**Kick-off: radio-controlled hydraulic track loader, 1/14 scale**

Our catalogue customers, mostly advanced hobby builders and colleges that teach plant operation, have tipper trucks but nothing that fills them. We'll offer a tracked loader kit with working hydraulics, an opening bucket and a rear ripper. Plan on 200 a year.

**Work**
- Carry 2 kg of soil and tip it over a truck side 170 mm high, with the teeth at least 60 mm ahead of the tracks.
- Raise a full bucket in 3 s or less. Left alone, it may sink no more than 30 mm a minute.
- Cut a path at least as wide as its own tracks. Rip 25 mm deep.
- Travel at 0.15 m/s or more, and climb a 20° ramp with a full bucket.
- Work in damp sand and soil, and be brushed clean afterwards.

**Limits**
- No wider than 260 mm, because the practice sites have gates.
- 15 kg at most, so that one person can lift it.
- At least 25 mm of ground clearance between the tracks.

**Must fit**
- Our 11.1 V, 5,200 mAh lithium pack: 146 x 49 x 26 mm, XT60 plug. It should give 20 minutes of steady work and be changed without tools.
- Ordinary ten-channel 2.4 GHz radio gear. If the signal is lost, everything must stop.

**Service**
- Owners have hand tools only. They must be able to take a track off and put it back.

**Money**
- The kit should sell at about €5,000, which leaves about €2,200 for parts and labour.
- We're a small metalworking shop that builds in short batches. We have one welder, and we can't pay for tooling that needs tens of thousands of machines to earn its cost.

---

**What the bucket asks of the arms**

Two kilograms is 20 N, but the arms also lift themselves. I estimate 1.3 kg for the bucket and 1.7 kg for arms, levers and cylinders. The arms turn about a pivot 151 mm above the ground, with the bucket pin 228 mm away. With the pin level with the pivot, the load hangs about 283 mm out, and the total is about 11 N m. At full height it is about 8 N m.

Two lift cylinders of 13 mm bore at 2 MPa give 2 x 133 mm² x 2 = 531 N. Their lever about the pivot is 60 mm at the bottom, 50 mm with the arms level and only 25 mm at the top, so they give 32, 27 and 13 N m. The top decides the bore. Two 10 mm cylinders would give 314 N x 25 mm = 7.9 N m there, which leaves nothing for seal friction. Each cylinder works in the plane of its arm, through a clevis that straddles the 6 mm plate, so it doesn't twist the arm.

An 81° swing carries the pin from 13 to 309 mm high. Dumped 58°, the tooth tips lie 111 mm below the pin, at 198 mm, and about 80 mm ahead of the tracks.

**Keeping the soil in while lifting**

The simple place for the tilt cylinders is on the arms. The bucket would then turn with them: rolled back 40° on the ground, it would stand at 121° at the top and empty itself over the cab. So I pin the cylinders to the tower and work the bucket through rocking levers and links. With the tilt valve shut, 40° on the ground becomes about 66° halfway up, where the bucket's mouth is level, and a little over 40° at full height.

The price is that lifting can carry the levers onto their stops against locked oil. Both tilt lines therefore pass a relief block. One spring force of 5.4 N serves both sides: over a 1.5 mm seat it opens at 3 MPa, over a 2.5 mm seat at 1.1 MPa. Make-up balls refill the side that is drawn empty.

**Opening bucket and ripper**

The jaw carries floor, sides and teeth, and hangs from the top of the fixed blade. Two 7 mm cylinders behind the blade's ends pull it open. Its corner cutters span 225 mm, against 222.6 mm over the track shoes.

The ripper beam hangs on a lower frame 100 mm long and two upper links of 90.5 mm. At its lowest, 10.7° down, the tips are 32 mm below ground.

**Where the track motors go**

The hull is 100 mm wide inside. Two geared motors with bodies 73 mm long, end to end on the sprocket axis, need 146 mm before any gear head. So each lies lengthwise inside its track frame, with a right-angle head at the sprocket.

I buy a 150:1 unit for 60 rpm and 2.5 N m. Twelve teeth at 15.4 mm pitch give 0.185 m/s. At a pitch radius of 29.8 mm, both tracks pull 2 x 84 = 168 N. A loaded machine of 15 kg on 20° needs 147 x sin 20° = 50 N before rolling loss.

The sprocket's drum reaches back over the spindle, so the teeth lie between the two 688 bearings and not outside them. Two 3 mm dowels on a 15 mm circle carry the torque. At the 5 N m peak each takes 333 N, or 47 MPa. The shaft's 6 mm end would see about 120 MPa if it were round, and I estimate 160 MPa with the driving flat, so it is 42CrMo4.

In reverse the idler takes both runs of chain, 168 N, and its spring is fitted at 204 N. At peak torque the spring gives, and the yoke has 4 mm before its stop.

**Oil**

A pump of 0.5 L/min moves the lift rods at 8,333 / 265 = 31 mm/s, so the 67.3 mm stroke takes 2.1 s. Four rotary valves, each turned by a servo, share one block. Seals on the lands would have to pass the ports, so the lands seal metal on metal: ground to 7.99 mm (+0.004/0) in 8 H5 bores, with 0.006 to 0.016 mm of play. That play leaks, and it sets how fast a parked bucket sinks.

Jaw and ripper need little oil, so 0.3 mm orifices slow them. The tank holds about 99 mL below its lid. The lift barrel's 1.5 mm wall sees 3 x 6.5 / 1.5 = 13 MPa at a 3 MPa peak.

The jaw hoses cross to the bucket along its pin's axis, so tipping doesn't stretch them. The lift hoses lie in slack bows inside the hull, because the rising cylinders draw them out.

**Materials and making, at 200 a year**

The frames of hull, arms, bucket and ripper are stainless 304, mostly laser-cut, bent where needed and TIG-welded. Milling them from solid would cost far more machine time, and casting them would need large tools. With one welder, set-up time counts, so belly, slats and ripper cheeks locate by tabs; the rest is held in jigs. Pivots are reamed in line after welding, and most joints turn in phosphor-bronze bushes.

The track frames need guides, bosses, spring wall and a hollow for the motor, so they are investment-cast in A356 in two halves. Aluminium there and in the cab keeps the mass down. The 80 shoes per machine make 16,000 a year, also investment-cast, in 304, as are the ripper shanks. Teeth and ripper tips are cast in brass.

The cost aim makes lift and tilt share one piston, one gland and one base cap, four of each per machine. It also makes me buy the gearmotors, pump and servos complete.

**Power**

The pack lies lengthwise over the hull with its middle at x = 254 mm, behind the sprockets, as counterweight. With the arms level, the payload tips the machine about its front rollers with about 4.4 N m. The centre of gravity needs to lie only some 35 mm behind them.

The rear grille is a hinged door with a magnetic catch. The pack is unplugged and slides out there. A board carries a 20 A fuse, the main switch's transistor and the 5 V supply. The receiver's fail-safe stops the motors and centres the valves.

**Putting it together**

Tank, pump, relief block and valves go into the open hull, then the electronics deck. Cylinders and arms follow, then levers, blade and jaw. The track frames are closed on the bench with their drives inside, screwed to the hull, and the chains laid round them. Ripper, cab and hood come last. Chain pins are pressed in, except one master pin a side, which slides out once its clips are off.

**Check against the brief**

- Payload 2 kg: lifting met by calculation, with 13 N m against 8 at the worst height. The load itself is missed by calculation: filled level, the bucket holds only about 0.9 L, and a heap at 1:2 adds some 0.3 L, which at about 1.5 kg/L makes 1.8 kg. The bucket must be deepened to about 1.1 L level, and lift, tipping height and balance worked out again; whether it then heaps up 2 kg of soil is to be tested.
- Truck side and reach: met, 198 mm against 170 and about 80 mm against 60.
- Raising: met by calculation, 2.1 s of the 3 allowed, at full pump flow; the loss in the thin hoses with cold oil is to be tested.
- Sinking: to be tested. I estimate 1 to 25 mm a minute across the spool tolerance.
- Path width: met, 225 against 222.6 mm.
- Ripping depth: met in reach, 32 mm against 25; how well it bites packed soil is to be tested.
- Speed: met, 0.185 m/s against 0.15. Ramp: drive force met, 168 N against 50 before rolling loss; grip and balance to be tested, once the centre of gravity is summed from the parts' masses.
- Width: met, 228 mm of 260, over the cutter screws. Mass: met, about 13 kg of 15, before brakes and deeper bucket.
- Ground clearance: met, 26 mm against 25. It is 30 mm under the hull's lowest screw heads, and 26 mm in a narrow strip beside each track, under the rim of the plate that carries the drive. Level with the frame's sill, at 24 mm, that rim would miss by 1 mm; 26 mm leaves something for the casting's tolerance. The head of the lowest frame bolt is only 15 mm above the ground. With a 35 mm bolt like the others it would stand 2 mm inward of the shoes and miss by 10 mm, so this bolt is 30 mm long, on a shorter boss, and its head ends 3 mm within the shoes' edge.
- Running time: met by calculation, 5.2 Ah at an estimated 11 A, or 28 minutes; 23 with a fifth of the charge left in, for the 20 asked. The 146 x 49 x 26 mm pack and its XT60 plug fit. Pack change without tools: met, by hook-and-loop strap and magnetic door.
- Radio: met, eight of ten channels: two tracks, pump, four valves and sound.
- Loss of signal: to be tested on the first machine, with the fail-safe set; on a slope it also takes the brakes described below.
- Track removal with hand tools: to be tested. The master pin slides out, but closing the chain again means pressing the idler back against 204 N. The tension screw's head is shut inside the frame, so the kit must gain a clamp that draws the chain's ends together.
- Damp soil: to be tested. The idler springs, output shafts, frame bolts, tooth adapters and corner cutters are only blackened steel and want oil. The pressed chain pins, the axles of track rollers and idlers, and the clips aren't specified as stainless yet, and must be.
- Cost: not costed. Parts, labour, casting tools and the one welder's hours at 200 a year must be added up against the €2,200 before release. The shared cylinder parts, laser-cut structure and bought drives serve it.

Some weak spots stay open. With the bucket fully dumped against its stop, the lift may need an estimated 475 of its 531 N, so the relief settings matter. Seal friction must be measured, and if it takes the rest, the rod-end relief must be set below 1.1 MPa. Nothing but gear friction and the controllers holds the tracks on a slope. Each track motor needs a spring-applied brake, released only while it drives, that holds 1.5 N m at the sprocket, twice what the 50 N on the ramp ask; it takes room in the track frame. There are no position sensors, and the main switch is the only stop on the machine. A stop button on top of the hood must cut the motors and centre the valves, or raised arms could still come down. For that the servos need power and a centre signal after the motors are cut, and the circuit has to be worked out.

The model that follows still has the shallow bucket, and neither brakes nor stop button. Brakes, button and bucket hold up its release, and the frames' casting tools are not ordered until the brakes have their room.

design.py (build123d, millimetres) builds the pieces and their assembly, and ends with product, the parts list, where each made piece names the folder of its shop programs. Part 1 of 5:

FILE: design.py
"""Radio-controlled hydraulic track loader, 1/14 scale. x points to the rear, y to the right, z up; the origin is on the floor under the idlers."""

import math
from collections import namedtuple
from functools import cache

from build123d import *


SIDES = (-1, 1)  # left, right
CUT, KEEP = Mode.SUBTRACT, Mode.INTERSECT
COARSE = {1.6: 0.35, 2: 0.4, 2.5: 0.45, 3: 0.5, 4: 0.7, 5: 0.8, 6: 1, 8: 1.25}  # ISO 261 pitches
CLEAR = {1.6: 1.8, 2: 2.3, 2.5: 2.9, 3: 3.4, 4: 4.5}  # screw clearance holes
RUN, TIGHT = 0.04, 0.03  # play of a running fit, interference of a press fit; both on the shaft

DOWEL_HOLE = {3: 2.97, 5: 4.97}  # reamed small for bought m6 pins
LEAD_IN = (0.25, 0.8)  # across and along, where a rod enters its seal
TAB, TAB_PLAY = 8, 0.1  # tabs that locate welded plates, and their play on each side

# Tracks. Places are (x, z); a frame's y runs from the middle of its track.
TRACK_Y = 167.6 / 2
SHOES, PITCH, SHOE_W = 40, 15.4, 55
RAIL, GROUSER = 3.4, 6.6  # from the pin to the rail, and to the ground
LINK_Y, TRACK_PIN_D = (3, 5.5, 8), 3
MASTER, MASTER_GROOVE = 3, LINK_Y[2] + 0.2  # the place of the pin that closes each chain, and of its clips
SPROCKET, TEETH, SPROCKET_D, DRUM_D = (207.8, 42), 12, 64, 49
TOOTH_SEAT, TOOTH_FLANK = TRACK_PIN_D / 2 + 0.2, 35  # flanks at a pressure angle of 20 degrees, so that a pin doesn't climb them
GUIDE_H, GUIDE_Y = 1.4, LINK_Y[0] - 0.3  # the ridge of every wheel, which runs between the links
SPROCKET_R = PITCH / 2 / math.sin(math.pi / TEETH)
IDLER_Z, IDLER_D, IDLER_TRAVEL = 41, 57, 4
ROLLER_D, ROLLER_Z, ROLLER_X = 15, 17.6, (35, 56, 77, 98, 119, 141, 168)
CARRIERS = ((70.5, 68.6), (133, 68.6))
FRAME_TOP, FRAME_SILL, FRAME_WALL, GUARD_Y = 58, 24, 2.5, 12.5
OUTER_Y, INNER_Y, PANEL_Y, RECESS_Y, POST_Y = 24, 26.5, 24.5, 19.5, 10.3
FRAME_BOLTS = ((56, 52.5), (66.5, 29.5), (87.5, 30), (154.5, 18))
LOW_BOLT_Y, DRIVE_SILL = 21.5, 26  # for ground clearance: the last bolt's head stays within the shoes' width, and the drive's plate, inward of them, ends higher
FRAME_MOUNTS, TAIL_SCREWS = ((86, 66), (117, 66), (153, 66)), ((229.5, 46), (219, 61))  # into the hull's side, all from outside
FRAME_TIES, TIE_Y, FOOT_T = (60, 130), 45, 3  # feet that are screwed to the belly from below
CROSS_MEMBERS, MEMBER_D = ((40, 44), (155.5, 44)), 10
MOTOR_LEAD, LEAD_HOLE, RIPPER_HOSES, LIFT_HOSES, HOSE_HOLE = (93, 44), 7, (253, 76), (112, 79), 10
IDLER_COVER, COVER_SCREWS = (2, IDLER_Z), [(x, z) for x in (-9, -3, 3, 9) for z in (-9, 9)]
PIVOT_CAP, CAP_PCD, GREASE_CAP = (155.5, 45.5), 13.5, (107, 7.5)
GUARD_SCREWS = ((172, 55), (172, 29))
RIB_H, HUB_SEAT_D, RIB_PLUGS, HUB_PLUGS, SHAFT_FLAT = 1.2, 13, ((-8.5, 6), (8.5, 6)), ((-12, -10), (14, -6), (-10, 16)), 2.48
HUB_PCD, HUB_FACE, SPINDLE_PCD, SPINDLE_FOOT, SPINDLE_TIP = 9, 22, 27, -8, 10.5
HUB_FLANGE_D, HUB_PILOT_D, HUB_DOWEL_PCD, WEB = 21, 5, 15, (16, 18)  # two 3 mm dowels carry the track's torque
BEARING = (8, 16, 5)  # size 688
SPRING_SEAT, SPRING_WALL, SPRING_D, SPRING_WIRE, TAKE_UP = 39, 78, 15, 2.5, 3  # 204 N as fitted; reversing at rated torque puts 168 N on it
YOKE_T, YOKE_Y, YOKE_PLAY = 8, 13, 0.35  # as-rolled plate between as-cast guides

# Hull and tower
PLATE = 2
HULL_Y, NOSE_Y, LUG_Y = 52, 28.5, 8.5  # outer faces
BELLY_Z, HULL_TOP, TAIL_Z, HULL_REAR, HULL_FRONT, SHELF_Z, TOWER_X, NOSE_TOP = 35, 122, 84, 277, 22, 62, 103, 147
FLOOR_Z, SHELF_Y = BELLY_Z + PLATE, (HULL_Y - PLATE + NOSE_Y) / 2
BELLY_TABS, REAR_TAB_Z = (48, 145, 245), 59.5
SHIELD_SCREWS = ((83.5, 107.5), (83, 98.5), (31, 68), (43, 68))
BOX_Y, BOX_SCREWS, BOX_STEP = 73.5, ((118, 93), (184, 86), (224, 85.5)), (120, 152)
BOX_REAR, TREAD_T, TREAD_SCREWS, BOX_END_SCREWS = 238, 0.5, ((128, 109.5), (144, 109.5)), ((57, 116), (57, 103))  # the last are (y, z)
DECK_Z, DECK_X, DECK_SCREWS, HOOD_SCREWS = 92, (140, 301), ((165, 106), (225, 106)), ((241.5, 100), (296, 100))

# Loader linkage
LIFT_PIVOT, BUCKET_PIN, LEVER_PIVOT = (93, 151), (-88.5, 13), (-46.5, 116.5)
LIFT_BASE, LIFT_EYE, TILT_BASE, CROSS_TUBE = (99, 91), (-10.5, 84), (58, 160.5), (-19, 110)
LEVER_TOP, LEVER_FOOT, LINK_LENGTH = (14, 37.5), (31, -71), 72.5  # from the lever's pivot
ARM_Y, ARM_T, LEVER_Y, FORK, CHEEK_T, TUBE_D = 39.5, 6, 17.5, 10, 3, 16
KEEPER_T, KEEPER_REACH, TENON_D = 1.2, 7.5, 3
ARM_SCREWS, ARM_STEPS = ((-5, 126.5), (21, 131), (52, 143.5)), ((-50, 57), (-63, 33))
LOW_CLIP, LOW_CLIP_WAY, RIB_HOSES, RIB_HOSE_HOLE = (-67, 27), 35, (-14, 6.5), 8  # the jaw hoses cross to the bucket on its pin's axis
LIFT_RANGE, JAW_RANGE, RIPPER_RANGE = (0, 81), 88, (-10.7, 43.5)
TILT_STOPS = (40, -139)  # the bucket against the arms: 40 back on the ground, 58 down at full height
TILT_POSE, RIPPER_POSE = 30, 8.7

# Bucket, from its pin, with the floor level
LINK_LUG, JAW_PIVOT, JAW_EAR, JAW_BASE, DRIVER_HOLE = (1, 39), (-35, 71.5), (-22.7, 88), (2.5, -2.5), (-KEEPER_REACH, 0)
BLADE_Y, JAW_Y, JAW_RAM_Y, JAW_RIB_Y = 106.2, 108.5, 99.5, 91.8  # inner faces of the side plates; middles of cylinder and rib
BLADE_TOP, BLADE_CENTRE, BLADE_R, BLADE_T, BLADE_LIP = (-61.5, 92), (-48, 15), 28, 1.5, -70
FLOOR_W, LIP_U, HEEL_U, WEAR_T = -14, -90, -40, 0.6
TOOTH_COUNT, TOOTH_ROOT, TOOTH_TIP, TOOTH_W, TOOTH_SCREW, ADAPTER_SCREW = 8, -97, -121, 9, (-100.5, -11), -79
TOOTH_Y = [(JAW_Y + PLATE / 2) * (2 * k / (TOOTH_COUNT - 1) - 1) for k in range(TOOTH_COUNT)]
CUTTER_SCREWS = ((-79, -1), (-84, -10))
SPILL_H, SPILL_EDGE_H, SPILL_TOP_Y, SPILL_DEPTH, SLAT_PITCH = 33, 14, 88, 5, 6.2
SLAT_Y, FULL_SLATS, SLAT_TENON = [(k + 0.5) * SLAT_PITCH for k in range(17)], 14, 2.5

# Ripper; the beam's places count from its lower pin
RIPPER_PIVOT, UPPER_PIVOT, RIPPER_ARM, UPPER_LENGTH = (266.5, 47.5), (269, 71.5), 100, 90.5
BEAM_TOP, BEAM_EYE, BEAM_TUBE, BEAM_SECTION, BEAM_Y = (-13, 43), (-8.5, 19.5), (19.5, -1), (20, 16), 71
CHEEK_BACK, CHEEK_BACK_WAY, CHEEK_BACK_L, CHEEK_TABS = (-3.5, 38.5), 43.8, 43, (10, 31)
RIPPER_Y, UPPER_Y, UPPER_T, RIPPER_ARM_T, AXLE_THREAD = 61.5, 72.5, 3, 8, 6.5
SHANK_Y, SHANK_T, SHANK_PIN, TIP_ROOT, TIP_SLOPE, TIP_SCREWS = (-RIPPER_Y, 0, RIPPER_Y), 6, (41, -3), (19.5, -40.5), 43, (3.5, 10)

# Cylinders: bore, tube, front collar, rod, shut length, stroke, base pin to the tube, base pin to the tube's end, eye length, gland screws. Bores
Ram = namedtuple("Ram", "bore tube collar rod shut stroke foot end eye screws")
RAMS = {"Lift": Ram(13, 16, 19, 6, 108.7, 67.3, 9, 91.3, 14.5, 8), "Tilt": Ram(13, 16, 19, 6, 74.6, 33.8, 9, 57.8, 13, 8),
        "Ripper": Ram(10, 14, 16, 5, 81, 13, 8, 51.5, 11, 6), "Jaw": Ram(7, 9, 9, 3, 65.5, 28.7, 7, 45, 8.5, 0)}
CAP_SPIGOT, GLAND_SPIGOT, GLAND_FLANGE, JAW_HEAD_L, JAW_HEAD_D = 2.5, 5, 2.5, 9.5, 12
ROD_THREAD, PISTON_STUD, EYE_STUD, RELIEF = {6: 4, 5: 4, 3: 2.5}, 6, {4: 5.2, 2.5: 3.5}, {2.5: 0.9, 4: 1.1, 6: 1.5, 8: 2}
CAPS = {"Lift": (6.5, 8, 8), "Ripper": (6, 6, 8), "Jaw": (4.6, 4.5, 6)}  # ball radius, tang, bore
EYES = {"Ripper": (6, FORK - 0.4, 5, 4), "Jaw": (4, 5, 3, 2.4)}  # ball radius, tang, bore, neck radius
GAUGE_H, SADDLES = 12, (22, 37)

# Cab and hood
CAB_X, CAB_Y, CAB_TOP, CAB_WALL, CAB_LEAN = (104, 233), 61, 250.2, 3, 5.5
SCREEN_FOOT, SCREEN_HEAD, CAB_EAR = (104, 160), (113.5, 231), (97, 168)
DOOR_T, DOOR_HINGE_X, DOOR_HINGES, DOOR_RANGE, GLASS_T = 1.5, 172.3, (178, 228), 137, 1
DOOR_CATCH, MAGNET = (133.5, 136.2), (5, 2)  # a pair holds about 4.5 N
CATCH_DEPTH = DOOR_T + GLASS_T + MAGNET[1] + 0.2
DOOR_BAR, SILL_RAIL, CORNER_HANDLE = ((117, 182), (169, 171)), (204, 165), (50.5, 141)
LOCKER, LOCKER_HINGES = ((63.5, 138), (59.5, 161.5)), ((55.5, 130), (55.5, 150))  # (y, z) of its knee and its top, and of its hinges
BEACON, ROOF_SCREWS = (175.7, 34), [(x, y) for x in (123, 150, 224) for y in (-39, 39)]
GUARD_FOOT, GUARD_HEAD, GUARD_BARS, GUARD_BRACKETS, BRACKET_REACH = (94.5, 173), (102, 249), 17, (193, 222), 17
ROOF_BOX_X, ROOF_BOX_Y, ROOF_BOX_SCREWS, AERIAL = 259, 47, ((240, 229.3), (248, 229.8)), (254, 238)
ROOF_BOX_LOCK = (0, 243)
FLOOR_SCREW_Y, FLOOR_SCREW_Z, CAB_FLOOR_T = (-8, 8), 131, 1.5
SEAT_SCREWS, CONSOLE_SCREWS, CAB_LEAD, FLOOR_HOLE = ((167, -7), (167, 7)), ((165, -36), (165, 36)), (119, -46), 6
HOOD_Y, HOOD_T, HOOD_KNEE, HOOD_LEAN, SHOULDER = 48.5, 1, 137, 11, 5
HOOD_RIDGE = ((CAB_X[1], 180.5), (291, 169), (331, 151))
GRILLE = ((331, TAIL_Z), (335.5, 118), (331.3, 150.5))
GRILLE_SEAM, GRILLE_HINGES, GRILLE_RANGE, DOOR_GAP, HOOD_SEAM = 325.5, (95, 130), 72, 0.4, 243
GRILLE_CATCH, CATCH_TAB = (43.5, 118), (8, 1.5)  # (y, z); side and thickness
WALL_RIVETS = ((246.3, 142.5), (246.3, 168), (265.6, 142.5), (265.6, 165), (288.8, 142.5), (288.8, 160))
DOOR_RIVETS, RIVET_D = [(x, z) for x in (262.2, 285) for z in (93, 110, 114.5, 131.5)], 1
MESH_HOLE, MESH_PITCH = 1.3, 2.1
EXHAUST, PRECLEANER, HOOD_RAIL_X, HOOD_RAIL_Y = (275.5, -23), (275.5, 16), 264, 33
HANDLE_D, HANDLE_H, HOOD_RAIL_SPAN, HOOD_HANDLE, SHOVEL_X = 1.5, 4, 48, (303, 119), 313

# Hydraulics and electrics
TANK, TANK_D, TANK_BORE, TANK_H, TANK_BASE, TANK_PORTS, TANK_SCREWS = (77, 0), 52, 44, 82, 12, (-25, 25), 17
TANK_WELL, TANK_PORT_Z, TANK_DRAIN_Z = 15, 5.5, 31  # the drains end below the oil's level
PUMP, PUMP_SIDE, PUMP_Y, PUMP_SCREWS = (178, 52), 26, (-20, 6), ((170, -12), (186, -12))
PUMP_INLET, PUMP_OUTLET = (-7, 4), (-4, -3)  # from the shaft: (y, z) on the front face, (x, z) on the cover
PUMP_RETURN, PUMP_RETURN_X = (-12, 18), -7  # the relief valve's own port, facing front
VALVE_X, VALVE_Y, VALVE_TOP, SPOOL_Z, SPOOL_D, SPOOL_PITCH = (197, 261), (13, 38), 63.5, 52, 8, 14
SPOOL_PLAY, SPOOL_BAND = 0.01, 0.004  # the ground land seals metal on metal in an H5 bore and holds the load: its play, and its tolerance upward
SPOOL_X = [VALVE_X[0] + 11 + SPOOL_PITCH * k for k in range(4)]
VALVE_MID, GALLERY, WORK_PORT, VALVE_OPEN, BRACKET_T = sum(VALVE_Y) / 2, 5.2, (4.6, 4.5), 45, 1.5
SPOOL_NOSE_D, SPOOL_STEP, ORIFICE_D, PORT_THREAD = 7, 20, 0.3, 7  # the far seal is smaller, and goes past the ports without touching
VALVE_SCREWS, SERVO_Y, SERVO_SCREWS, SPLINE_D = ((215, 17), (243, 33)), 1, (-8.5, 19.5), 4.8
RELIEF_BLOCK, RELIEF_SIZE, LINE_Z, DRAIN_Z = (238, -34), (44, 12, 25), 19, 10.5  # heights from its foot
TWIN_U, RELIEF_U, MAKE_UP_U, RELIEF_SEAT_Z, MAKE_UP_SEAT_Z = 17, 10.5, 4, 15, 17.5  # along it from its middle; the front half serves the base ends
RELIEF_SEATS, RELIEF_BALL, MAKE_UP_SEAT, MAKE_UP_BALL = (1.5, 2.5), 3, 1.5, 2  # under 5.4 N: 3 MPa on the base ends, 1.1 MPa on the rod ends
RELIEF_SPRING = (3.5, 0.5, 7)  # outside, wire, fitted length
HOSE_BEND, LIFT_BOWS = 8, {-1: ((160, 19), (141, 6), (134, -28)), 1: ((170, 7), (150, 3), (134, 29))}  # (x, y) of the slack that the rising lift cylinders draw out of the hull
BELLY_SCREWS = [*[(TANK[0], s * TANK_SCREWS) for s in SIDES], *PUMP_SCREWS, *[(RELIEF_BLOCK[0] + s * TWIN_U, RELIEF_BLOCK[1]) for s in SIDES]]
BATTERY_X, BATTERY_SIZE, BATTERY_PAD, STRAP_X = 181, (146, 49, 26), (126, 49, 1), 280
BOARD, BOARD_SIZE, BOARD_HOLES, STANDOFF_H = (160, 0), (38, 82), [(x, y) for x in (-15, 15) for y in (-37, 37)], 6
SOCKETS = {"battery": (-3, 25), "right": (-11.5, 9), "pump": (-11.5, -6), "left": (-11.5, -21), "switch": (4, 37), "receiver": (14.7, -21.6), "lights": (-7.5, -34.5)}  # the first four face front
COUPLING, ANTENNA = (289, 110), (218, 36)  # the battery unplugs and slides out through the grille door; the antenna's lead climbs into the cab
SWITCH, CONTROLLERS, RECEIVER, SOUND = (315, -37), ((212, -36), (212, 36), (247, -36)), (247, 36), (283, 36)


# Sketches

def outline(*corners):
    """A face through (u, v) corners; (u, v, r) is a rounded corner."""
    turns = []
    for a, b, c in zip(corners[-1:] + corners[:-1], corners, corners[1:] + corners[:1]):
        p = Vector(*b[:2])
        if len(b) == 2:
            turns.append((p, None, p))
            continue
        back, on = (Vector(*a[:2]) - p).normalized(), (Vector(*c[:2]) - p).normalized()
        half = math.acos(back.dot(on)) / 2
        leg = b[2] / math.tan(half)
        turns.append((p + back * leg, p + (back + on).normalized() * (b[2] / math.sin(half) - b[2]), p + on * leg))
    return joined(turns)


def wrap(*wheels):
    """A face drawn tight, anticlockwise, round (u, v, r) circles; a negative r is a hollow and 0 a corner."""
    turns = []
    for (u, v, r), (start, sweep) in zip(wheels, contact_arcs(wheels)):
        first, middle, last = (Vector(u + r * math.cos(start + sweep * k), v + r * math.sin(start + sweep * k)) for k in (0, 0.5, 1))
        turns.append((first, middle if r else None, last))
    return joined(turns)


def contact_arcs(wheels):
    """For each wheel, the angle at which a tight belt meets it and the angle that it wraps."""
    leave = [math.atan2(b[1] - a[1], b[0] - a[0]) - math.acos((a[2] - b[2]) / math.dist(a[:2], b[:2])) for a, b in zip(wheels, [*wheels[1:], wheels[0]])]
    return [(leave[k - 1], (leave[k] - leave[k - 1]) % math.copysign(math.tau, w[2])) for k, w in enumerate(wheels)]


def joined(turns):
    edges = []
    for (first, middle, last), following in zip(turns, turns[1:] + turns[:1]):
        if middle is not None:
            edges.append(Edge.make_three_point_arc(first, middle, last))
        if (following[0] - last).length > 1e-6:
            edges.append(Edge.make_line(last, following[0]))
    return Face(Wire(edges))


def strip(path, t, r=None):
    """The section of sheet t thick that is bent along path, its left face, with the inside radius r."""
    r, ways = r or t, [(Vector(*b) - Vector(*a)).normalized() for a, b in zip(path, path[1:])]
    near, far = [], []
    for k, p in enumerate(path):
        a, b = ways[max(k - 1, 0)], ways[min(k, len(ways) - 1)]
        q = Vector(*p) + Vector(a.Y + b.Y, -a.X - b.X) * (t / (1 + a.dot(b)))
        turn = a.cross(b).Z
        near.append((*p, r + t * (turn < 0)) if turn else p)
        far.append((q.X, q.Y, r + t * (turn > 0)) if turn else (q.X, q.Y))
    return outline(*near, *far[::-1])


def rect(u0, u1, v0, v1, r=0):
    return outline(*[(u, v, r) if r else (u, v) for u, v in ((u0, v0), (u1, v0), (u1, v1), (u0, v1))])


def rounds(points, d):
    return Sketch([Pos(*p) * Face(Wire.make_circle(d / 2)) for p in points])


def slot(a, b, width):
    return wrap((*a, width / 2), (*b, width / 2))


def mirrored(*half):
    """Corners on the +u side, and their mirror images."""
    return (*half, *[(-c[0], *c[1:]) for c in half[::-1]])


def mesh(u0, u1, v0, v1, slope=0):
    """Square holes that fill a field whose top edge may slope."""
    across, up = int((u1 - u0 - MESH_HOLE) / MESH_PITCH) + 1, int((v1 - v0 - MESH_HOLE) / MESH_PITCH) + 1
    spots = [(u0 + i * MESH_PITCH, v0 + j * MESH_PITCH) for i in range(across) for j in range(up)]
    return Sketch([rect(u, u + MESH_HOLE, v, v + MESH_HOLE) for u, v in spots if v + MESH_HOLE <= v1 + slope * (u - u0)])


def polar(centre, r, degrees):
    return (centre[0] + r * math.cos(math.radians(degrees)), centre[1] + r * math.sin(math.radians(degrees)))


def ring(pcd, count, start=0, centre=(0, 0)):
    return [polar(centre, pcd / 2, start + 360 * k / count) for k in range(count)]


# Features; each works on the part that is being built

def pad(way, sketch, a, b, mode=Mode.ADD):
    """Extrudes from a to b along "x" (sketch in y, z), "y" (x, z), "z" (x, y) or a plane's normal."""
    plane = {"x": Plane.YZ, "y": Plane.XZ, "z": Plane.XY}[way] if isinstance(way, str) else way
    start = -max(a, b) if isinstance(way, str) and way == "y" else min(a, b)
    return extrude(plane.offset(start) * sketch, amount=abs(b - a), dir=plane.z_dir, mode=mode)


def block(x0, x1, y0, y1, z0, z1, mode=Mode.ADD):
    return pad("z", rect(x0, x1, y0, y1), z0, z1, mode)


def turned(*profile, mode=Mode.ADD):
    """Revolves (radius, z) corners about z."""
    return revolve(Plane.XZ * outline(*profile), Axis.Z, mode=mode)


def stud(m, shoulder, length):
    """Corners of an outside thread, from its chamfered tip to the relief at its shoulder; length has a sign."""
    way, root = math.copysign(1, length), m / 2 - 0.7 * COARSE[m]
    tip, relief = shoulder + length, shoulder + way * RELIEF[m]
    return (root, tip), (m / 2, tip - way * (m / 2 - root)), (m / 2, relief), (root, relief), (root, shoulder)


def drill(way, points, d, a, b):
    pad(way, rounds(points, d), a, b, CUT)


def tap(way, points, d, face, depth):
    """Blind threads from a face, with the tap drill's run-out below them; depth has a sign."""
    drill(way, points, d, face, face + depth)
    drill(way, points, round(d - COARSE[d], 2), face, face + depth + math.copysign(2 * COARSE[d], depth))


def trim(origin, normal):
    """Takes away all that lies beyond a plane."""
    split(bisect_by=Plane(origin, z_dir=normal), keep=Keep.BOTTOM)


def wire(points, d, radius, wall=0):
    """Rod or tube along points, with one bend radius."""
    with BuildLine() as line:
        FilletPolyline(*points, radius=radius)
    start = Plane(points[0], z_dir=Vector(points[1]) - Vector(points[0]))
    section = Face(Wire.make_circle(d / 2), [Wire.make_circle(d / 2 - wall)] if wall else [])
    return sweep(start * section, line.wire())


def opposite(part):
    """The same piece for the other side."""
    with BuildPart() as other:
        add(part)
        mirror(about=Plane.XZ, mode=Mode.REPLACE)
    return other.part



def swung(point, degrees, origin=(0, 0)):
    """A point of a link that is turned about +y by degrees, with its own origin at origin."""
    c, s = math.cos(math.radians(degrees)), math.sin(math.radians(degrees))
    return (origin[0] + point[0] * c + point[1] * s, origin[1] - point[0] * s + point[1] * c)


def heading(a, b):
    return math.degrees(math.atan2(b[1] - a[1], b[0] - a[0]))


def knee(a, from_a, b, from_b):
    """Where two links from a and b meet, on the left of the line from a to b."""
    span = math.dist(a, b)
    return polar(a, from_a, heading(a, b) + math.degrees(math.acos((from_a**2 + span**2 - from_b**2) / (2 * from_a * span))))


def lever_angle(tilt):
    """How far the rocking lever is turned when the bucket stands at tilt against the arms."""
    foot = knee(LEVER_PIVOT, math.hypot(*LEVER_FOOT), swung(LINK_LUG, tilt, BUCKET_PIN), LINK_LENGTH)
    return heading((0, 0), LEVER_FOOT) - heading(LEVER_PIVOT, foot)


def chain_pins(idler_x):
    """Steps off the links round sprocket, carriers, idler and rollers; the last pin should fall on the first."""
    top, idler_r = CARRIERS[0][1] + ROLLER_D / 2 + RAIL + 0.05, math.hypot(IDLER_D / 2 + RAIL + 0.05, PITCH / 2)
    wheels = [(*SPROCKET, SPROCKET_R), (CARRIERS[1][0] + PITCH, top, 0), (CARRIERS[0][0] - PITCH, top, 0), (idler_x, IDLER_Z, idler_r),
              (ROLLER_X[0] - PITCH, GROUSER, 0), (ROLLER_X[-1] + PITCH, GROUSER, 0)]
    path = [polar(w, w[2], math.degrees(start + sweep * k / 90)) for w, (start, sweep) in zip(wheels, contact_arcs(wheels)) for k in range(91 if w[2] else 1)] * 2
    pins, k = [path[0]], 0
    while len(pins) <= SHOES:
        while math.dist(path[k + 1], pins[-1]) < PITCH:
            k += 1
        way = heading(path[k], path[k + 1])
        along, off = swung((pins[-1][0] - path[k][0], pins[-1][1] - path[k][1]), way)
        pins.append(polar(path[k], along + math.sqrt(PITCH**2 - off**2), way))
    return pins


IDLER_X = 0  # the spring moves the idler until the chain is tight
for _ in range(8):
    IDLER_X += (chain_pins(IDLER_X)[0][0] - chain_pins(IDLER_X)[-1][0]) / 2
CHAIN = chain_pins(IDLER_X)
LINK_PIN = swung(LINK_LUG, TILT_POSE, BUCKET_PIN)
LEVER_POSE = lever_angle(TILT_POSE)
LEVER_PIN = swung(LEVER_FOOT, LEVER_POSE, LEVER_PIVOT)
TILT_EYE = swung(LEVER_TOP, LEVER_POSE, LEVER_PIVOT)
BEAM_PIN = polar(RIPPER_PIVOT, RIPPER_ARM, RIPPER_POSE)
UPPER_PIN = knee(UPPER_PIVOT, UPPER_LENGTH, BEAM_PIN, math.hypot(*BEAM_TOP))
BEAM_POSE = heading((0, 0), BEAM_TOP) - heading(BEAM_PIN, UPPER_PIN)
RAM_PINS = {"Lift": (LIFT_BASE, LIFT_EYE, ARM_Y), "Tilt": (TILT_BASE, TILT_EYE, LEVER_Y), "Ripper": (UPPER_PIVOT, swung(BEAM_EYE, BEAM_POSE, BEAM_PIN), RIPPER_Y),
            "Jaw": (swung(JAW_BASE, TILT_POSE, BUCKET_PIN), swung(JAW_EAR, TILT_POSE, BUCKET_PIN), JAW_RAM_Y)}
KEEPER_WAY = {"arm": -90, "lift": -125, "tilt": 0, "lever": 60, "top": -110, "foot": 112, "link": -90, "bucket": 180, "jaw": -130, "ram": 100}  # each in its link


def keeper_screw(pin, name):
    return polar(pin, KEEPER_REACH, KEEPER_WAY[name])


# Undercarriage

def make_track_shoe():
    """Double-grouser shoe with its two links, pinned at x = 0 and x = PITCH; +z faces the wheels."""
    inner, step, outer = LINK_Y
    top, bottom, lead = -RAIL - 0.2, -RAIL - 1.5, RAIL + 0.2
    with BuildPart() as shoe:
        grousers = [corner for x in (lead + 9.6, lead + 1.4) for corner in ((x + 1.1, bottom), (x + 0.6, -GROUSER), (x - 0.6, -GROUSER), (x - 1.1, bottom))]
        pad("y", outline((lead, top), (PITCH + lead - 0.3, top), (PITCH + lead - 0.3, bottom), *grousers, (lead, bottom)), -SHOE_W / 2, SHOE_W / 2)
        for s in SIDES:
            block(lead, PITCH - lead, s * inner, s * outer, top, RAIL)
            pad("y", wrap((0, 0, RAIL), (lead + 1, -RAIL, 0), (lead + 1, RAIL, 0)), s * (step + 0.1), s * outer)
            pad("y", outline((PITCH - lead, top), (PITCH + RAIL, top), (PITCH + RAIL, RAIL, RAIL), (PITCH - lead, RAIL)), s * inner, s * (step - 0.1))
        pad("z", rounds([(lead + x, s * 6) for x in (4, 7) for s in SIDES], 2), bottom - 0.5, bottom)  # bolt heads
        pad("z", slot((lead + 5.5, -1), (lead + 5.5, 1), 3.6), bottom, top, CUT)  # mud hole
        drill("y", [(0, 0)], DOWEL_HOLE[TRACK_PIN_D], -outer, outer)
        drill("y", [(PITCH, 0)], TRACK_PIN_D + 0.1, -step, step)
    return shoe.part


def make_master_pin():
    """A sliding fit between two DIN 6799 clips of size 1.9, so that the chain comes off without a press."""
    r = (DOWEL_HOLE[TRACK_PIN_D] - RUN) / 2
    end = [(r, MASTER_GROOVE), (0.95, MASTER_GROOVE), (0.95, MASTER_GROOVE + 0.55), (r, MASTER_GROOVE + 0.55), (r, MASTER_GROOVE + 1.1), (r - 0.3, MASTER_GROOVE + 1.4), (0, MASTER_GROOVE + 1.4)]
    with BuildPart() as pin:
        turned(*[(x, -z) for x, z in reversed(end)], *end)
    return pin.part


def frame_inside(depth):
    """What both halves of a track frame have: roller guard, yoke guides, spring wall and bolt bosses."""
    guard_in = GUARD_Y - FRAME_WALL
    pad("y", outline((-9, FRAME_SILL + 1), (-2, 10.8), (133, 10.8), (136, 14), (146, 14), (149, 10.8), (178, 10.8), (178, FRAME_SILL - 1), (175, FRAME_SILL - 1), (175, FRAME_SILL + 1)), guard_in, GUARD_Y)
    guide, sill_in = YOKE_T / 2 + YOKE_PLAY, FRAME_SILL + FRAME_WALL
    for s in SIDES:
        block(-11, SPRING_SEAT + 1, 9, depth, IDLER_Z + s * guide, IDLER_Z + s * (guide + 2.2))
        block(-11, SPRING_SEAT + 1, YOKE_Y + YOKE_PLAY, depth, IDLER_Z + s * 2.8, IDLER_Z + s * guide)
    block(SPRING_SEAT + IDLER_TRAVEL, SPRING_SEAT + IDLER_TRAVEL + 2.5, 9, depth, IDLER_Z - guide - 2.2, IDLER_Z + guide + 2.2)  # recoil stop
    pad("x", outline((0, sill_in + 1), (guard_in, sill_in), (depth, sill_in), (depth, FRAME_TOP - 1), (0, FRAME_TOP - 1)), SPRING_WALL, SPRING_WALL + 3)
    pad("x", rounds([(0, IDLER_Z)], CLEAR[4]), SPRING_WALL, SPRING_WALL + 3, CUT)
    for x, z in FRAME_BOLTS[:3]:
        wall, half = FRAME_TOP - 1 if z > IDLER_Z else sill_in, 3.25 if x < SPRING_WALL else 3.5
        pad("y", outline((x - half, wall), (x + half, wall), *[(x + s * half, z + math.copysign(half, z - wall), 3) for s in (1, -1)]), 0, depth)
    pad("y", rounds(FRAME_BOLTS[3:], 6.5), 0, GUARD_Y)


def idler_guard(face):
    """The hollow cheek beside the idler."""
    pad("y", outline((-14, 35), (-9, FRAME_SILL), (30, FRAME_SILL), (30, FRAME_TOP), (-8, FRAME_TOP), (-14, 47)), GUARD_Y - FRAME_WALL, face)
    pad("y", outline((-11, 35.5), (-7, FRAME_SILL + 2.5), (31, FRAME_SILL + 2.5), (31, FRAME_TOP - 2.5), (-6.5, FRAME_TOP - 2.5), (-11, 46.5)), 0, face - 3, CUT)


@cache
def make_right_outer_frame():
    guard_in, top_in, sill_in = GUARD_Y - FRAME_WALL, FRAME_TOP - FRAME_WALL, FRAME_SILL + FRAME_WALL
    with BuildPart() as frame:
        for x0, x1, face, top, r in ((30, 42, OUTER_Y - 1, FRAME_TOP - 0.5, 11), (42, 143, OUTER_Y, FRAME_TOP, 14), (143, 175, RECESS_Y, FRAME_TOP, 3)):
            pad("x", outline((0, FRAME_SILL + 3), (guard_in, FRAME_SILL + 3), (guard_in, FRAME_SILL), (face, FRAME_SILL), (face, top, r), (0, top)), x0, x1)
        pad("x", outline((guard_in, FRAME_SILL), (OUTER_Y, FRAME_SILL), (OUTER_Y, 33, 2), (guard_in, 33)), 143, 167)
        pad("y", outline((164, 57), (171, 65), (176, 61), (175, 57)), 9, RECESS_Y)  # scraper
        idler_guard(PANEL_Y)
        block(-8, 167, OUTER_Y - 2, PANEL_Y + 0.7, FRAME_SILL, FRAME_SILL + 3)  # sill
        pad("x", outline((0, sill_in), (21, sill_in), (21, top_in, 11.5), (0, top_in)), 30, 140.5, CUT)
        block(140.5, 168.5, 0, RECESS_Y - 3, sill_in, top_in, CUT)
        block(168.5, 175, 0, 9, sill_in, top_in, CUT)
        block(168.5, 175, 9, RECESS_Y - 3, 33, 51, CUT)
        frame_inside(21.8)
        pad("x", outline((OUTER_Y, 40), (OUTER_Y, FRAME_TOP, 14), (0, FRAME_TOP), (0, 62), (30, 62), (30, 40)), 42, 143, CUT)
        for x in (0, 14, *[r + side * 7.5 for r in ROLLER_X[:5] for side in SIDES], ROLLER_X[5] - 7.5):
            pad("x", outline((GUARD_Y, 12), (21, FRAME_SILL), (GUARD_Y, FRAME_SILL)), x - 0.8, x + 0.8)  # gussets
        for x in (-4, 7, 19, *[r + 10.5 for r in ROLLER_X[:5]]):
            pad("y", rect(x - 0.9, x + 0.9, FRAME_SILL - 1.2, FRAME_SILL), GUARD_Y, 19)  # heads of the guards' bolts
        pad("y", outline((148, 10.8), (178, 10.8), (178, FRAME_SILL - 1), (175, FRAME_SILL - 1), (175, 13), (161, 13), (161, FRAME_SILL), (148, FRAME_SILL)), GUARD_Y, GUARD_Y + 2)
        pad("y", rect(-20, 27.5, 20, 55, 3), PANEL_Y - 0.6, PANEL_Y, CUT)
        block(-8, 27.5, OUTER_Y - 2, PANEL_Y, FRAME_SILL, FRAME_SILL + 3)
        block(22, 23, GUARD_Y - 0.6, GUARD_Y, 10, FRAME_SILL, CUT)  # seam of the guards
        drill("y", [(21.5, IDLER_Z)], 3.5, 20, PANEL_Y)
        drill("y", [(x, ROLLER_Z) for x in ROLLER_X], 3.1, guard_in, GUARD_Y)
        drill("y", [(IDLER_COVER[0] + x, IDLER_COVER[1] + z) for x, z in COVER_SCREWS], 1.6, 21, PANEL_Y)
        drill("y", ring(CAP_PCD, 4, 45, PIVOT_CAP), 1.6, RECESS_Y - 3, RECESS_Y)
        tap("y", GUARD_SCREWS, 2, RECESS_Y, -4)
        tap("y", FRAME_BOLTS, 3, 0, 9.5)
        drill("z", [GREASE_CAP], 4, top_in - 1, FRAME_TOP)
    return frame.part


def make_left_outer_frame():
    return opposite(make_right_outer_frame())


def drive_plate(inset):
    """The outline of the plate that carries the final drive."""
    top, sill, r = FRAME_TOP - inset, DRIVE_SILL + inset, 20 - inset
    return wrap((SPROCKET[0], sill + r, r), *[(*p, 4.5 - inset) for p in TAIL_SCREWS], (175, top, 0), (160 + inset, top, 0), (160 + inset, sill, 0))


@cache
def make_left_inner_frame():
    guard_in, top_in, sill_in, wall_in, hull = GUARD_Y - FRAME_WALL, FRAME_TOP - FRAME_WALL, FRAME_SILL + FRAME_WALL, INNER_Y - FRAME_WALL, TRACK_Y - HULL_Y
    drive = ring(SPINDLE_PCD, 4, 45, SPROCKET)
    with BuildPart() as frame:
        pad("x", outline((0, FRAME_SILL + 3), (guard_in, FRAME_SILL + 3), (guard_in, FRAME_SILL), (INNER_Y, FRAME_SILL), (INNER_Y, FRAME_TOP), (0, FRAME_TOP)), 30, 175)
        idler_guard(INNER_Y)
        block(30, 175, 0, wall_in, sill_in, top_in, CUT)
        pad("y", drive_plate(0), wall_in, hull)  # its rim and bosses lie on the hull
        pad("y", drive_plate(FRAME_WALL), INNER_Y, hull, CUT)
        frame_inside(wall_in)
        pad("y", rounds(FRAME_BOLTS[3:], 6.5), GUARD_Y - 1, LOW_BOLT_Y)
        pad("y", rounds(CROSS_MEMBERS, 15), INNER_Y, hull)
        pad("y", rounds(drive, 6.5), INNER_Y, hull)
        pad("y", rect(drive[2][0] - 3, drive[2][0] + 3, DRIVE_SILL + 1, drive[2][1]), INNER_Y, hull)  # joins the low front boss to the rim, where a slit couldn't be cast
        pad("y", rounds(TAIL_SCREWS, 7), INNER_Y, hull)
        for x in FRAME_TIES:
            pad("z", wrap((x, TRACK_Y - TIE_Y, 5), (x - 5, INNER_Y, 0), (x + 5, INNER_Y, 0)), BELLY_Z - FOOT_T, BELLY_Z)
        pad("y", rect(62, 162, FRAME_TOP - 3, 69, 2), hull - 3, hull)  # flange against the hull
        block(62, 162, INNER_Y, hull - 3, FRAME_TOP - 3, FRAME_TOP)
        for x, z in CARRIERS:
            pad("y", wrap((x, z, 5.5), (x - 7, FRAME_TOP, 0), (x + 7, FRAME_TOP, 0)), POST_Y, 20)
        tap("y", CARRIERS, 4, POST_Y, 6)
        drill("y", CROSS_MEMBERS, MEMBER_D + 0.2, INNER_Y + 0.5, hull)
        drill("y", FRAME_BOLTS, CLEAR[3], 0, INNER_Y)
        drill("y", FRAME_MOUNTS, CLEAR[3], hull - 3, hull)
        drill("y", [(x, ROLLER_Z) for x in ROLLER_X], DOWEL_HOLE[3], guard_in, GUARD_Y)
        drill("y", TAIL_SCREWS, CLEAR[3], wall_in, hull)
        drill("z", [(x, TRACK_Y - TIE_Y) for x in FRAME_TIES], CLEAR[3], BELLY_Z - FOOT_T, BELLY_Z)
        drill("y", drive, 2.5, wall_in, hull)
        drill("y", [MOTOR_LEAD], LEAD_HOLE, wall_in, INNER_Y)
    return frame.part


def make_right_inner_frame():
    return opposite(make_left_inner_frame())


def make_idler_cover():
    with BuildPart() as cover:
        pad("z", outline((-15.5, -6), (-12, -12), (16, -12, 5), (16, 12, 5), (-12, 12), (-15.5, 6)), 0, 1.2)
        pad("z", outline((-15.5, -5.5), (12, -5.5, 2), (12, 5.5, 2), (-15.5, 5.5)), 1.2, 3)
        drill("z", COVER_SCREWS, CLEAR[1.6], 0, 1.2)
    return cover.part


def make_pivot_cap():
    with BuildPart() as cap:
        pad("z", rounds([(0, 0)], 19), 0, 1.5)
        drill("z", ring(CAP_PCD, 4, 45), CLEAR[1.6], 0, 1.5)
    return cap.part


def make_grease_cap():
    with BuildPart() as cap:
        turned((0, -2.5), (1.7, -2.5), (2 + TIGHT / 2, -2.1), (2 + TIGHT / 2, 0), (7.5, 0), (7.5, 2), (7, 2.5), (0, 2.5))
    return cap.part


def make_sprocket_guard():
    with BuildPart() as guard:
        pad("y", wrap((168, 25, 0), (177, 22, 0), (181, 13, 0), (194, 13, 0), (194, 17.5, 0), (*SPROCKET, -DRUM_D / 2 - 2), (180, 61, 0), (172, 66, 0), (168, 58, 0)), -0.75, 0.75)
        drill("y", GUARD_SCREWS, CLEAR[2], -1, 1)
    return guard.part


def guided_roller(bore, width):
    r, end = ROLLER_D / 2, width / 2
    half = ((r + GUIDE_H, GUIDE_Y - 0.3), (r + GUIDE_H - 0.3, GUIDE_Y), (r, GUIDE_Y), (r, end - 0.5), (r - 0.5, end), (bore / 2, end))
    with BuildPart() as roller:
        turned(*half, *[(a, -z) for a, z in half[::-1]])
    return roller.part


def make_track_roller():
    return guided_roller(3.1, 19.4)


def make_roller_cap():
    with BuildPart() as cap:
        pad("z", rect(-4, 6, -5.5, 5.5, 1), 0, 1.5)
        drill("z", [(0, 0)], DOWEL_HOLE[3], 0, 1.5)
    return cap.part


def make_carrier_roller():
    return guided_roller(6, 20)


def make_carrier_axle():
    r = 3 - RUN / 2
    with BuildPart() as axle:
        turned((0, -POST_Y - 5), *stud(4, -POST_Y, -5), (r - 0.3, -POST_Y), (r, -POST_Y + 0.3), (r, 10.2), (6.5, 10.2), (6.5, 13.7), (6, 14.2), (0, 14.2))
        drill("z", ring(7, 3, 90), 2, 12.7, 14.2)  # for a pin spanner
    return axle.part


def make_idler():
    r = IDLER_D / 2
    half = ((r + GUIDE_H, GUIDE_Y - 0.3), (r + GUIDE_H - 0.3, GUIDE_Y), (r, GUIDE_Y), (r, 7.5), (r - 0.5, 8), (r - 3, 8), (r - 6, 3), (4, 3))
    with BuildPart() as idler:
        turned(*half, *[(a, -z) for a, z in half[::-1]])
    return idler.part


def make_idler_yoke():
    """Slides between the guides of the frame halves."""
    back = SPRING_SEAT - IDLER_X
    with BuildPart() as yoke:
        pad("z", outline((-6, 8.5), (back - 8, 8.5, 1.5), (back - 8, -8.5, 1.5), (-6, -8.5), (-6, -YOKE_Y), (back, -YOKE_Y), (back, YOKE_Y), (-6, YOKE_Y)), -YOKE_T / 2, YOKE_T / 2)
        drill("y", [(0, 0)], DOWEL_HOLE[5], -YOKE_Y, YOKE_Y)
        drill("x", [(0, 0)], 4, back - 8, back)
    return yoke.part


def make_idler_spring():
    with BuildPart() as spring:
        pad("z", rounds([(0, 0)], SPRING_D), 0, SPRING_WALL - SPRING_SEAT)
        drill("z", [(0, 0)], SPRING_D - 2 * SPRING_WIRE, 0, SPRING_WALL - SPRING_SEAT)
    return spring.part


def tooth_gap():
    """The gap on the +x side, seated for a track pin."""
    mouth = [polar(polar((SPROCKET_R, 0), TOOTH_SEAT, s * (TOOTH_FLANK + 90)), 10, s * TOOTH_FLANK) for s in SIDES]
    return wrap((SPROCKET_R, 0, TOOTH_SEAT), *[(*p, 0) for p in mouth])


HUB_DOWELS = ring(HUB_DOWEL_PCD, 2, 30)


def make_sprocket():
    """Toothed ring and drum in one; its web is centred, dowelled and clamped on the flange of the output shaft."""
    r, (back, face), pilot = DRUM_D / 2, WEB, HUB_PILOT_D / 2
    with BuildPart() as sprocket:
        turned((r - 3, -2), (SPROCKET_D / 2, -2), (SPROCKET_D / 2, 2), (r, 2), (r, face), (pilot, face), (pilot, back), (r - 3, back))
        pad("z", Sketch([Rot(0, 0, 360 * k / TEETH) * tooth_gap() for k in range(TEETH)]), -2, 2, CUT)
        drill("z", ring(HUB_PCD, 6), CLEAR[1.6], *WEB)
        drill("z", HUB_DOWELS, 3.03, *WEB)
    return sprocket.part


def hub_rib():
    return outline(*mirrored((3.5, -21, 1), (3.5, -7, 2), (12, 3, 3), (12, 10, 3), (4, 10, 2), (4, 21, 1)))


def make_hub_cover():
    r = DRUM_D / 2
    with BuildPart() as cover:
        turned((0.9, WEB[1]), (r, WEB[1]), (r, HUB_FACE - 1), (r - 1, HUB_FACE), (0.9, HUB_FACE))
        pad("z", hub_rib(), HUB_FACE, HUB_FACE + RIB_H)
        drill("z", [(0, 0)], HUB_SEAT_D, HUB_FACE - 0.5, HUB_FACE + RIB_H)
        drill("z", RIB_PLUGS, 4, HUB_FACE, HUB_FACE + RIB_H)
        drill("z", HUB_PLUGS, 4, HUB_FACE - 1, HUB_FACE)
        drill("z", [(0, 0), *ring(HUB_PCD, 6)], CLEAR[1.6], WEB[1], HUB_FACE)
    return cover.part


def make_output_shaft():
    r, foot, flange, pilot, face, top = BEARING[0] / 2, SPINDLE_FOOT, HUB_FLANGE_D / 2, (HUB_PILOT_D - RUN) / 2, WEB[0], WEB[1] - 0.2
    with BuildPart() as shaft:
        turned((0, -21), (2.7, -21), (3 - RUN / 2, -20.7), (3 - RUN / 2, foot - 2), (r - 0.3, foot - 2), (r, foot - 1.7), (r, foot - 0.75), (3, foot - 0.75), (3, foot), (r, foot),
               (r, SPINDLE_TIP), (5, SPINDLE_TIP), (5, 11), (flange, 11), (flange, face - 0.3), (flange - 0.3, face), (pilot, face), (pilot, top - 0.3), (pilot - 0.3, top), (0, top))
        block(SHAFT_FLAT, 4, -4, 4, -21, foot - 3, CUT)  # driving flat
        tap("z", ring(HUB_PCD, 6), 1.6, face, -3)
        tap("z", [(0, 0)], 1.6, top, -4.8)
        drill("z", HUB_DOWELS, DOWEL_HOLE[3], 11, face)
    return shaft.part


def make_spindle():
    """Carries the two bearings of the output shaft, in light press seats."""
    r, w, foot, tip = BEARING[1] / 2 - 0.005, BEARING[2], SPINDLE_FOOT, SPINDLE_TIP
    with BuildPart() as spindle:
        turned((r + 0.3, foot), (16.5, foot), (16.5, foot + 3), (10.5, foot + 3), (10.5, tip - 0.3), (10.2, tip), (r + 0.3, tip), (r, tip - 0.3), (r, tip - w), (r - 1, tip - w),
               (r - 1, foot + w), (r, foot + w), (r, foot + 0.3))
        drill("z", ring(SPINDLE_PCD, 4, 45), CLEAR[2.5], foot, foot + 3)
    return spindle.part


def make_track_motor():
    """Brushless motor, planetary gears and angle head, about the output axis."""
    back = FRAME_WALL - INNER_Y
    with BuildPart() as motor:
        pad("z", rect(-38, 14, -13, 13, 2), back, SPINDLE_FOOT)
        block(-38, -33.5, -12.5, 12.5, back + 0.5, -3)
        pad("x", rounds([(0, -11)], 25), -107, -34)
        drill("z", [(0, 0)], 14, SPINDLE_FOOT - 2.5, SPINDLE_FOOT)
        drill("z", [(0, 0)], 10.1, back + 1.5, SPINDLE_FOOT)
        drill("z", ring(SPINDLE_PCD, 4, 45), CLEAR[2.5], back, SPINDLE_FOOT)
    return motor.part


def make_track_motor_output():
    with BuildPart() as sleeve:
        pad("z", rounds([(0, 0)], 10), FRAME_WALL - INNER_Y + 1.6, SPINDLE_FOOT - 3.2)
        drill("z", [(0, 0)], 6, -21.5, SPINDLE_FOOT)
        block(2.5, 4, -2, 2, -21.5, SPINDLE_FOOT - 3.2)
    return sleeve.part


# Hull

def belly_tabs(play):
    half = TAB / 2 + play
    return Sketch([*[rect(x - half, x + half, BELLY_Z, FLOOR_Z) for x in BELLY_TABS], rect(HULL_REAR - PLATE, HULL_REAR, REAR_TAB_Z - half, REAR_TAB_Z + half)])


def make_hull_side():
    rear = (HULL_REAR - 5, BELLY_Z), (HULL_REAR, BELLY_Z + 5), (HULL_REAR, TAIL_Z), (CAB_X[1], TAIL_Z), (CAB_X[1], HULL_TOP)
    tower = (TOWER_X, HULL_TOP), (TOWER_X, 175, 5), (87, 175, 5), (81, 162, 5), (81, 100, 10), (64, 73, 10), (HULL_FRONT, 73, 3)
    with BuildPart() as side:
        pad("y", outline((HULL_FRONT, 45), (HULL_FRONT + 10, BELLY_Z), *rear, *tower), -1, 1)
        drill("y", [LIFT_PIVOT, LIFT_BASE, RIPPER_PIVOT, UPPER_PIVOT], 6, -1, 1)
        drill("y", CROSS_MEMBERS, MEMBER_D + 0.1, -1, 1)
        drill("y", [MOTOR_LEAD], LEAD_HOLE, -1, 1)
        drill("y", [RIPPER_HOSES], HOSE_HOLE, -1, 1)
        pad("y", belly_tabs(TAB_PLAY), -1, 1, CUT)
        drill("y", FRAME_MOUNTS + TAIL_SCREWS, 3, -1, 1)
        drill("y", [CAB_EAR], 2.5, -1, 1)
        drill("y", DECK_SCREWS, CLEAR[2.5], -1, 1)
        drill("y", [keeper_screw(LIFT_PIVOT, "arm"), keeper_screw(LIFT_BASE, "lift"), *SHIELD_SCREWS, *BOX_SCREWS], 2, -1, 1)
    return side.part


def make_belly():
    """Front wall, floor and rear wall of the hull in one strip."""
    inside = HULL_Y - PLATE
    with BuildPart() as belly:
        pad("y", strip([(HULL_REAR, TAIL_Z - PLATE), (HULL_REAR, BELLY_Z), (HULL_FRONT + 10, BELLY_Z), (HULL_FRONT, 45), (HULL_FRONT, SHELF_Z)], PLATE, 3.5), -inside, inside)
        pad("y", belly_tabs(0), -HULL_Y, HULL_Y)
        drill("z", [*BELLY_SCREWS, *VALVE_SCREWS], CLEAR[3], BELLY_Z, FLOOR_Z)
        drill("z", [(x, s * TIE_Y) for x in FRAME_TIES for s in SIDES], 3, BELLY_Z, FLOOR_Z)
        drill("z", [(RELIEF_BLOCK[0] + s * RELIEF_U, RELIEF_BLOCK[1]) for s in SIDES], 4, BELLY_Z, FLOOR_Z)  # for the key that sets the reliefs
    return belly.part


def make_cross_member():
    r, end = (MEMBER_D - RUN) / 2, TRACK_Y - INNER_Y - 1
    with BuildPart() as member:
        turned((0, -end), (r - 0.5, -end), (r, 0.5 - end), (r, end - 0.5), (r - 0.5, end), (0, end))
    return member.part

def make_nose_side():
    with BuildPart() as side:
        pad("y", outline((HULL_FRONT + PLATE, 53), (114, 53), (114, HULL_TOP - 1), (TOWER_X, HULL_TOP - 1), (TOWER_X, 163, 3), (72, 163, 5), (68, 168, 3), (50, 168, 7), (50, 146, 10),
                         (16, 103, 10), (16, SHELF_Z + 8), (HULL_FRONT + PLATE, SHELF_Z + PLATE)), -1, 1)
        drill("y", [LIFT_PIVOT, LIFT_BASE, TILT_BASE], 6, -1, 1)
        drill("y", [keeper_screw(TILT_BASE, "tilt")], 2, -1, 1)
    return side.part


NOSE_SLOPE = ((HULL_FRONT, 98), (60, NOSE_TOP))


def make_nose_cover():
    with BuildPart() as cover:
        pad("y", strip([(HULL_FRONT, SHELF_Z), *NOSE_SLOPE, (TOWER_X, NOSE_TOP)], PLATE), PLATE - NOSE_Y, NOSE_Y - PLATE)
        drill("z", [TANK], 10.5, NOSE_TOP - PLATE, NOSE_TOP)  # filler
        pad("z", rect(87, TOWER_X + 5, -24, 24, 4), NOSE_TOP - PLATE, NOSE_TOP, CUT)  # hoses
    return cover.part


def make_tilt_lug():
    with BuildPart() as lug:
        pad("y", wrap((*TILT_BASE, 6.5), (52, NOSE_TOP + 2, 0), (61, NOSE_TOP, 0), (71, NOSE_TOP, 0)), -1, 1)
        drill("y", [TILT_BASE], 6, -1, 1)
    return lug.part


def make_shelf():
    """Closes the hull between tower and nose."""
    half = (HULL_Y - PLATE - NOSE_Y) / 2
    with BuildPart() as shelf:
        pad("y", strip([(HULL_FRONT, SHELF_Z + PLATE), (LIFT_HOSES[0], SHELF_Z + PLATE), (LIFT_HOSES[0], HULL_TOP - 1)], PLATE), -half, half)
        drill("x", [(0, LIFT_HOSES[1])], HOSE_HOLE, LIFT_HOSES[0], LIFT_HOSES[0] + PLATE)
    return shelf.part


def make_tail_plate():
    with BuildPart() as plate:
        block(HULL_REAR - PLATE, GRILLE[0][0] - 1.5, PLATE - HULL_Y, HULL_Y - PLATE, TAIL_Z - PLATE, TAIL_Z)
        block(SWITCH[0] - 9.6, SWITCH[0] + 9.6, SWITCH[1] - 6.45, SWITCH[1] + 6.45, TAIL_Z - PLATE, TAIL_Z, CUT)  # rocker switch cut-out 19.2 x 12.9
    return plate.part


def make_cylinder_shield():
    with BuildPart() as shield:
        pad("y", outline((26, 64.5, 2), (49, 64.5, 3), (87, 95, 8), (87, 112, 3), (26, 97, 9)), -0.75, 0.75)
        pad("y", Sketch([slot((64.5, 103), (72.5, 105), 2), slot((29.5, 89.5), (34, 94.5), 2)]), -1, 1, CUT)
        drill("y", SHIELD_SCREWS, CLEAR[2], -1, 1)
    return shield.part


def side_box_form(inset):
    with BuildPart() as form:
        block(94 + inset, BOX_REAR - inset, HULL_Y - inset, BOX_Y - inset, 82, HULL_TOP - inset)
        for origin, normal in (((115, BOX_Y, 104), (-0.08, 0.24, -1)), ((112, BOX_Y, 116), (-1, 1, 0)), ((112, BOX_Y, 116), (-1, 0.95, -0.55))):
            trim(Vector(origin) - Vector(normal).normalized() * inset, normal)
    return form.part


@cache
def make_right_side_box():
    with BuildPart() as box:
        add(side_box_form(0))
        pad("y", outline((102, 104), (119, 85), (BOX_REAR, 82), (BOX_REAR, 104)), HULL_Y, HULL_Y + 2)  # skirt
        add(side_box_form(2), mode=CUT)
        block(BOX_STEP[0] - 2, BOX_STEP[1] + 2, 61, BOX_Y - 1, 111, HULL_TOP - 1)
        block(*BOX_STEP, 63, BOX_Y, 113, HULL_TOP, CUT)  # step
        block(*BOX_STEP, BOX_Y, BOX_Y + TREAD_T, 107, 113)
        seam = Face(outline((175, 104.5, 1.5), (224, 100.5, 1.5), (224, 120.5, 1.5), (175, 120.5, 1.5)).outer_wire(), [outline((175.8, 105.2), (223.2, 101.4), (223.2, 119.7), (175.8, 119.7)).outer_wire()])
        pad("y", seam, BOX_Y - 0.4, BOX_Y, CUT)  # locker door
        drill("y", BOX_SCREWS, CLEAR[2], HULL_Y, HULL_Y + 2)
        drill("y", TREAD_SCREWS, 1.6, BOX_Y - 2, BOX_Y + TREAD_T)
        drill("x", BOX_END_SCREWS, 1.6, BOX_REAR - 2, BOX_REAR)
    return box.part


def make_left_side_box():
    return opposite(make_right_side_box())


# Pins, keepers and bushes

def make_keeper():
    with BuildPart() as keeper:
        pad("z", wrap((0, 0, 4.5), (KEEPER_REACH, 0, 3.4)), 0, KEEPER_T)
        drill("z", [(0, 0)], TENON_D + 0.1, 0, KEEPER_T)
        drill("z", [(KEEPER_REACH, 0)], CLEAR[2], 0, KEEPER_T)
    return keeper.part


def flag_pin(d, length):
    """Its tenon is welded into a keeper at z = 0."""
    r = (d - RUN) / 2
    with BuildPart() as pin:
        turned((0, -length), (r - 0.5, -length), (r, 0.5 - length), (r, 0), (TENON_D / 2, 0), (TENON_D / 2, KEEPER_T - 0.3), (TENON_D / 2 - 0.3, KEEPER_T), (0, KEEPER_T))
    return pin.part


def clip_pin(grip):
    """Headed 5 mm pin with a groove for a DIN 6799 clip of size 4."""
    r, groove = (5 - RUN) / 2, -grip - 0.1
    with BuildPart() as pin:
        turned((0, groove - 2), (r - 0.4, groove - 2), (r, groove - 1.6), (r, groove - 0.75), (2, groove - 0.75), (2, groove), (r, groove), (r, 0), (4, 0), (4, 1.2), (3.5, 1.7),
               (1.5, 1.7), (1.5, 0.5), (0, 0.5))
    return pin.part


def ripper_axle(half):
    r = (6 - RUN) / 2
    with BuildPart() as axle:
        turned((0, -half), (r - 0.3, -half), (r, 0.3 - half), (r, half - 0.3), (r - 0.3, half), (0, half))
        for s in SIDES:
            tap("z", [(0, 0)], 3, s * half, -s * AXLE_THREAD)
    return axle.part


def bush(bore, outside, length, seat=None):
    """Its bore is larger by as much as the press closes it. One that stands out of its host goes home on a shoulder at z = seat"""
    a, b, h = (bore + TIGHT) / 2, (outside + TIGHT) / 2, length / 2
    shoulder = outside / 2 + 0.75
    top = ((b, h - 0.4), (b - 0.3, h)) if seat is None else ((b, seat), (shoulder, seat), (shoulder, h - 0.3), (shoulder - 0.3, h))
    with BuildPart() as sleeve:
        turned((a, -h), (b - 0.3, -h), (b, 0.8 - h), *top, (a, h))
    return sleeve.part


def make_tower_pin():
    return flag_pin(6, HULL_Y - NOSE_Y + PLATE)


def make_pivot_pin():
    return flag_pin(6, FORK + 4 * CHEEK_T + 0.6)


def make_lever_pin():
    return flag_pin(5, FORK + 2 * CHEEK_T)


def make_bucket_pin():
    return flag_pin(6, ARM_T + 0.6 + 2 * CHEEK_T)


def make_jaw_pin():
    return flag_pin(5, JAW_Y + PLATE - BLADE_Y + CHEEK_T)


def make_jaw_ram_pin():
    return flag_pin(4, BLADE_Y + PLATE + WEAR_T - JAW_RIB_Y + 1)


def make_lift_eye_pin():
    return clip_pin(FORK + 2 * CHEEK_T)


def make_ripper_pin():
    return clip_pin(FORK + 2 * PLATE)


def make_lower_axle():
    return ripper_axle(RIPPER_Y + RIPPER_ARM_T / 2 + 0.2)


def make_upper_axle():
    return ripper_axle(UPPER_Y + UPPER_T / 2 + 0.2)


TOWER_BUSH_L, BASE_BUSH_L, RIPPER_BUSH_L = 2 * (HULL_Y - PLATE - ARM_Y) - 0.4, NOSE_Y - PLATE - LUG_Y - 0.4, RIPPER_Y + RIPPER_ARM_T / 2 - HULL_Y - 0.2


def make_tower_bush():
    return bush(6, 8, TOWER_BUSH_L, ARM_T / 2)


def make_lift_base_bush():
    return bush(6, 8, TOWER_BUSH_L, CAPS["Lift"][1] / 2)


def make_base_bush():
    return bush(6, 8, BASE_BUSH_L, CAPS["Lift"][1] / 2)


def make_ripper_base_bush():
    return bush(6, 8, BASE_BUSH_L, CAPS["Ripper"][1] / 2)


def make_lever_bush():
    return bush(6, 8, FORK + 2 * CHEEK_T + 0.4)


def make_arm_bush():
    return bush(6, 8, ARM_T + 0.2)


def make_ripper_bush():
    return bush(6, 8, RIPPER_BUSH_L, RIPPER_ARM_T - RIPPER_BUSH_L / 2)


def make_link_bush():
    return bush(5, 7, FORK - 0.4, ARM_T / 2)


def make_lower_beam_bush():
    return bush(5, 7, FORK - 0.4, RIPPER_ARM_T / 2)


def make_upper_beam_bush():
    return bush(5, 7, FORK - 0.4, UPPER_T / 2)


def make_jaw_bush():
    return bush(4, 6, 2 * (BLADE_Y - JAW_RAM_Y) - 0.4, CAPS["Jaw"][1] / 2)


def make_jaw_pivot_bush():
    return bush(5, 7, PLATE + CHEEK_T)
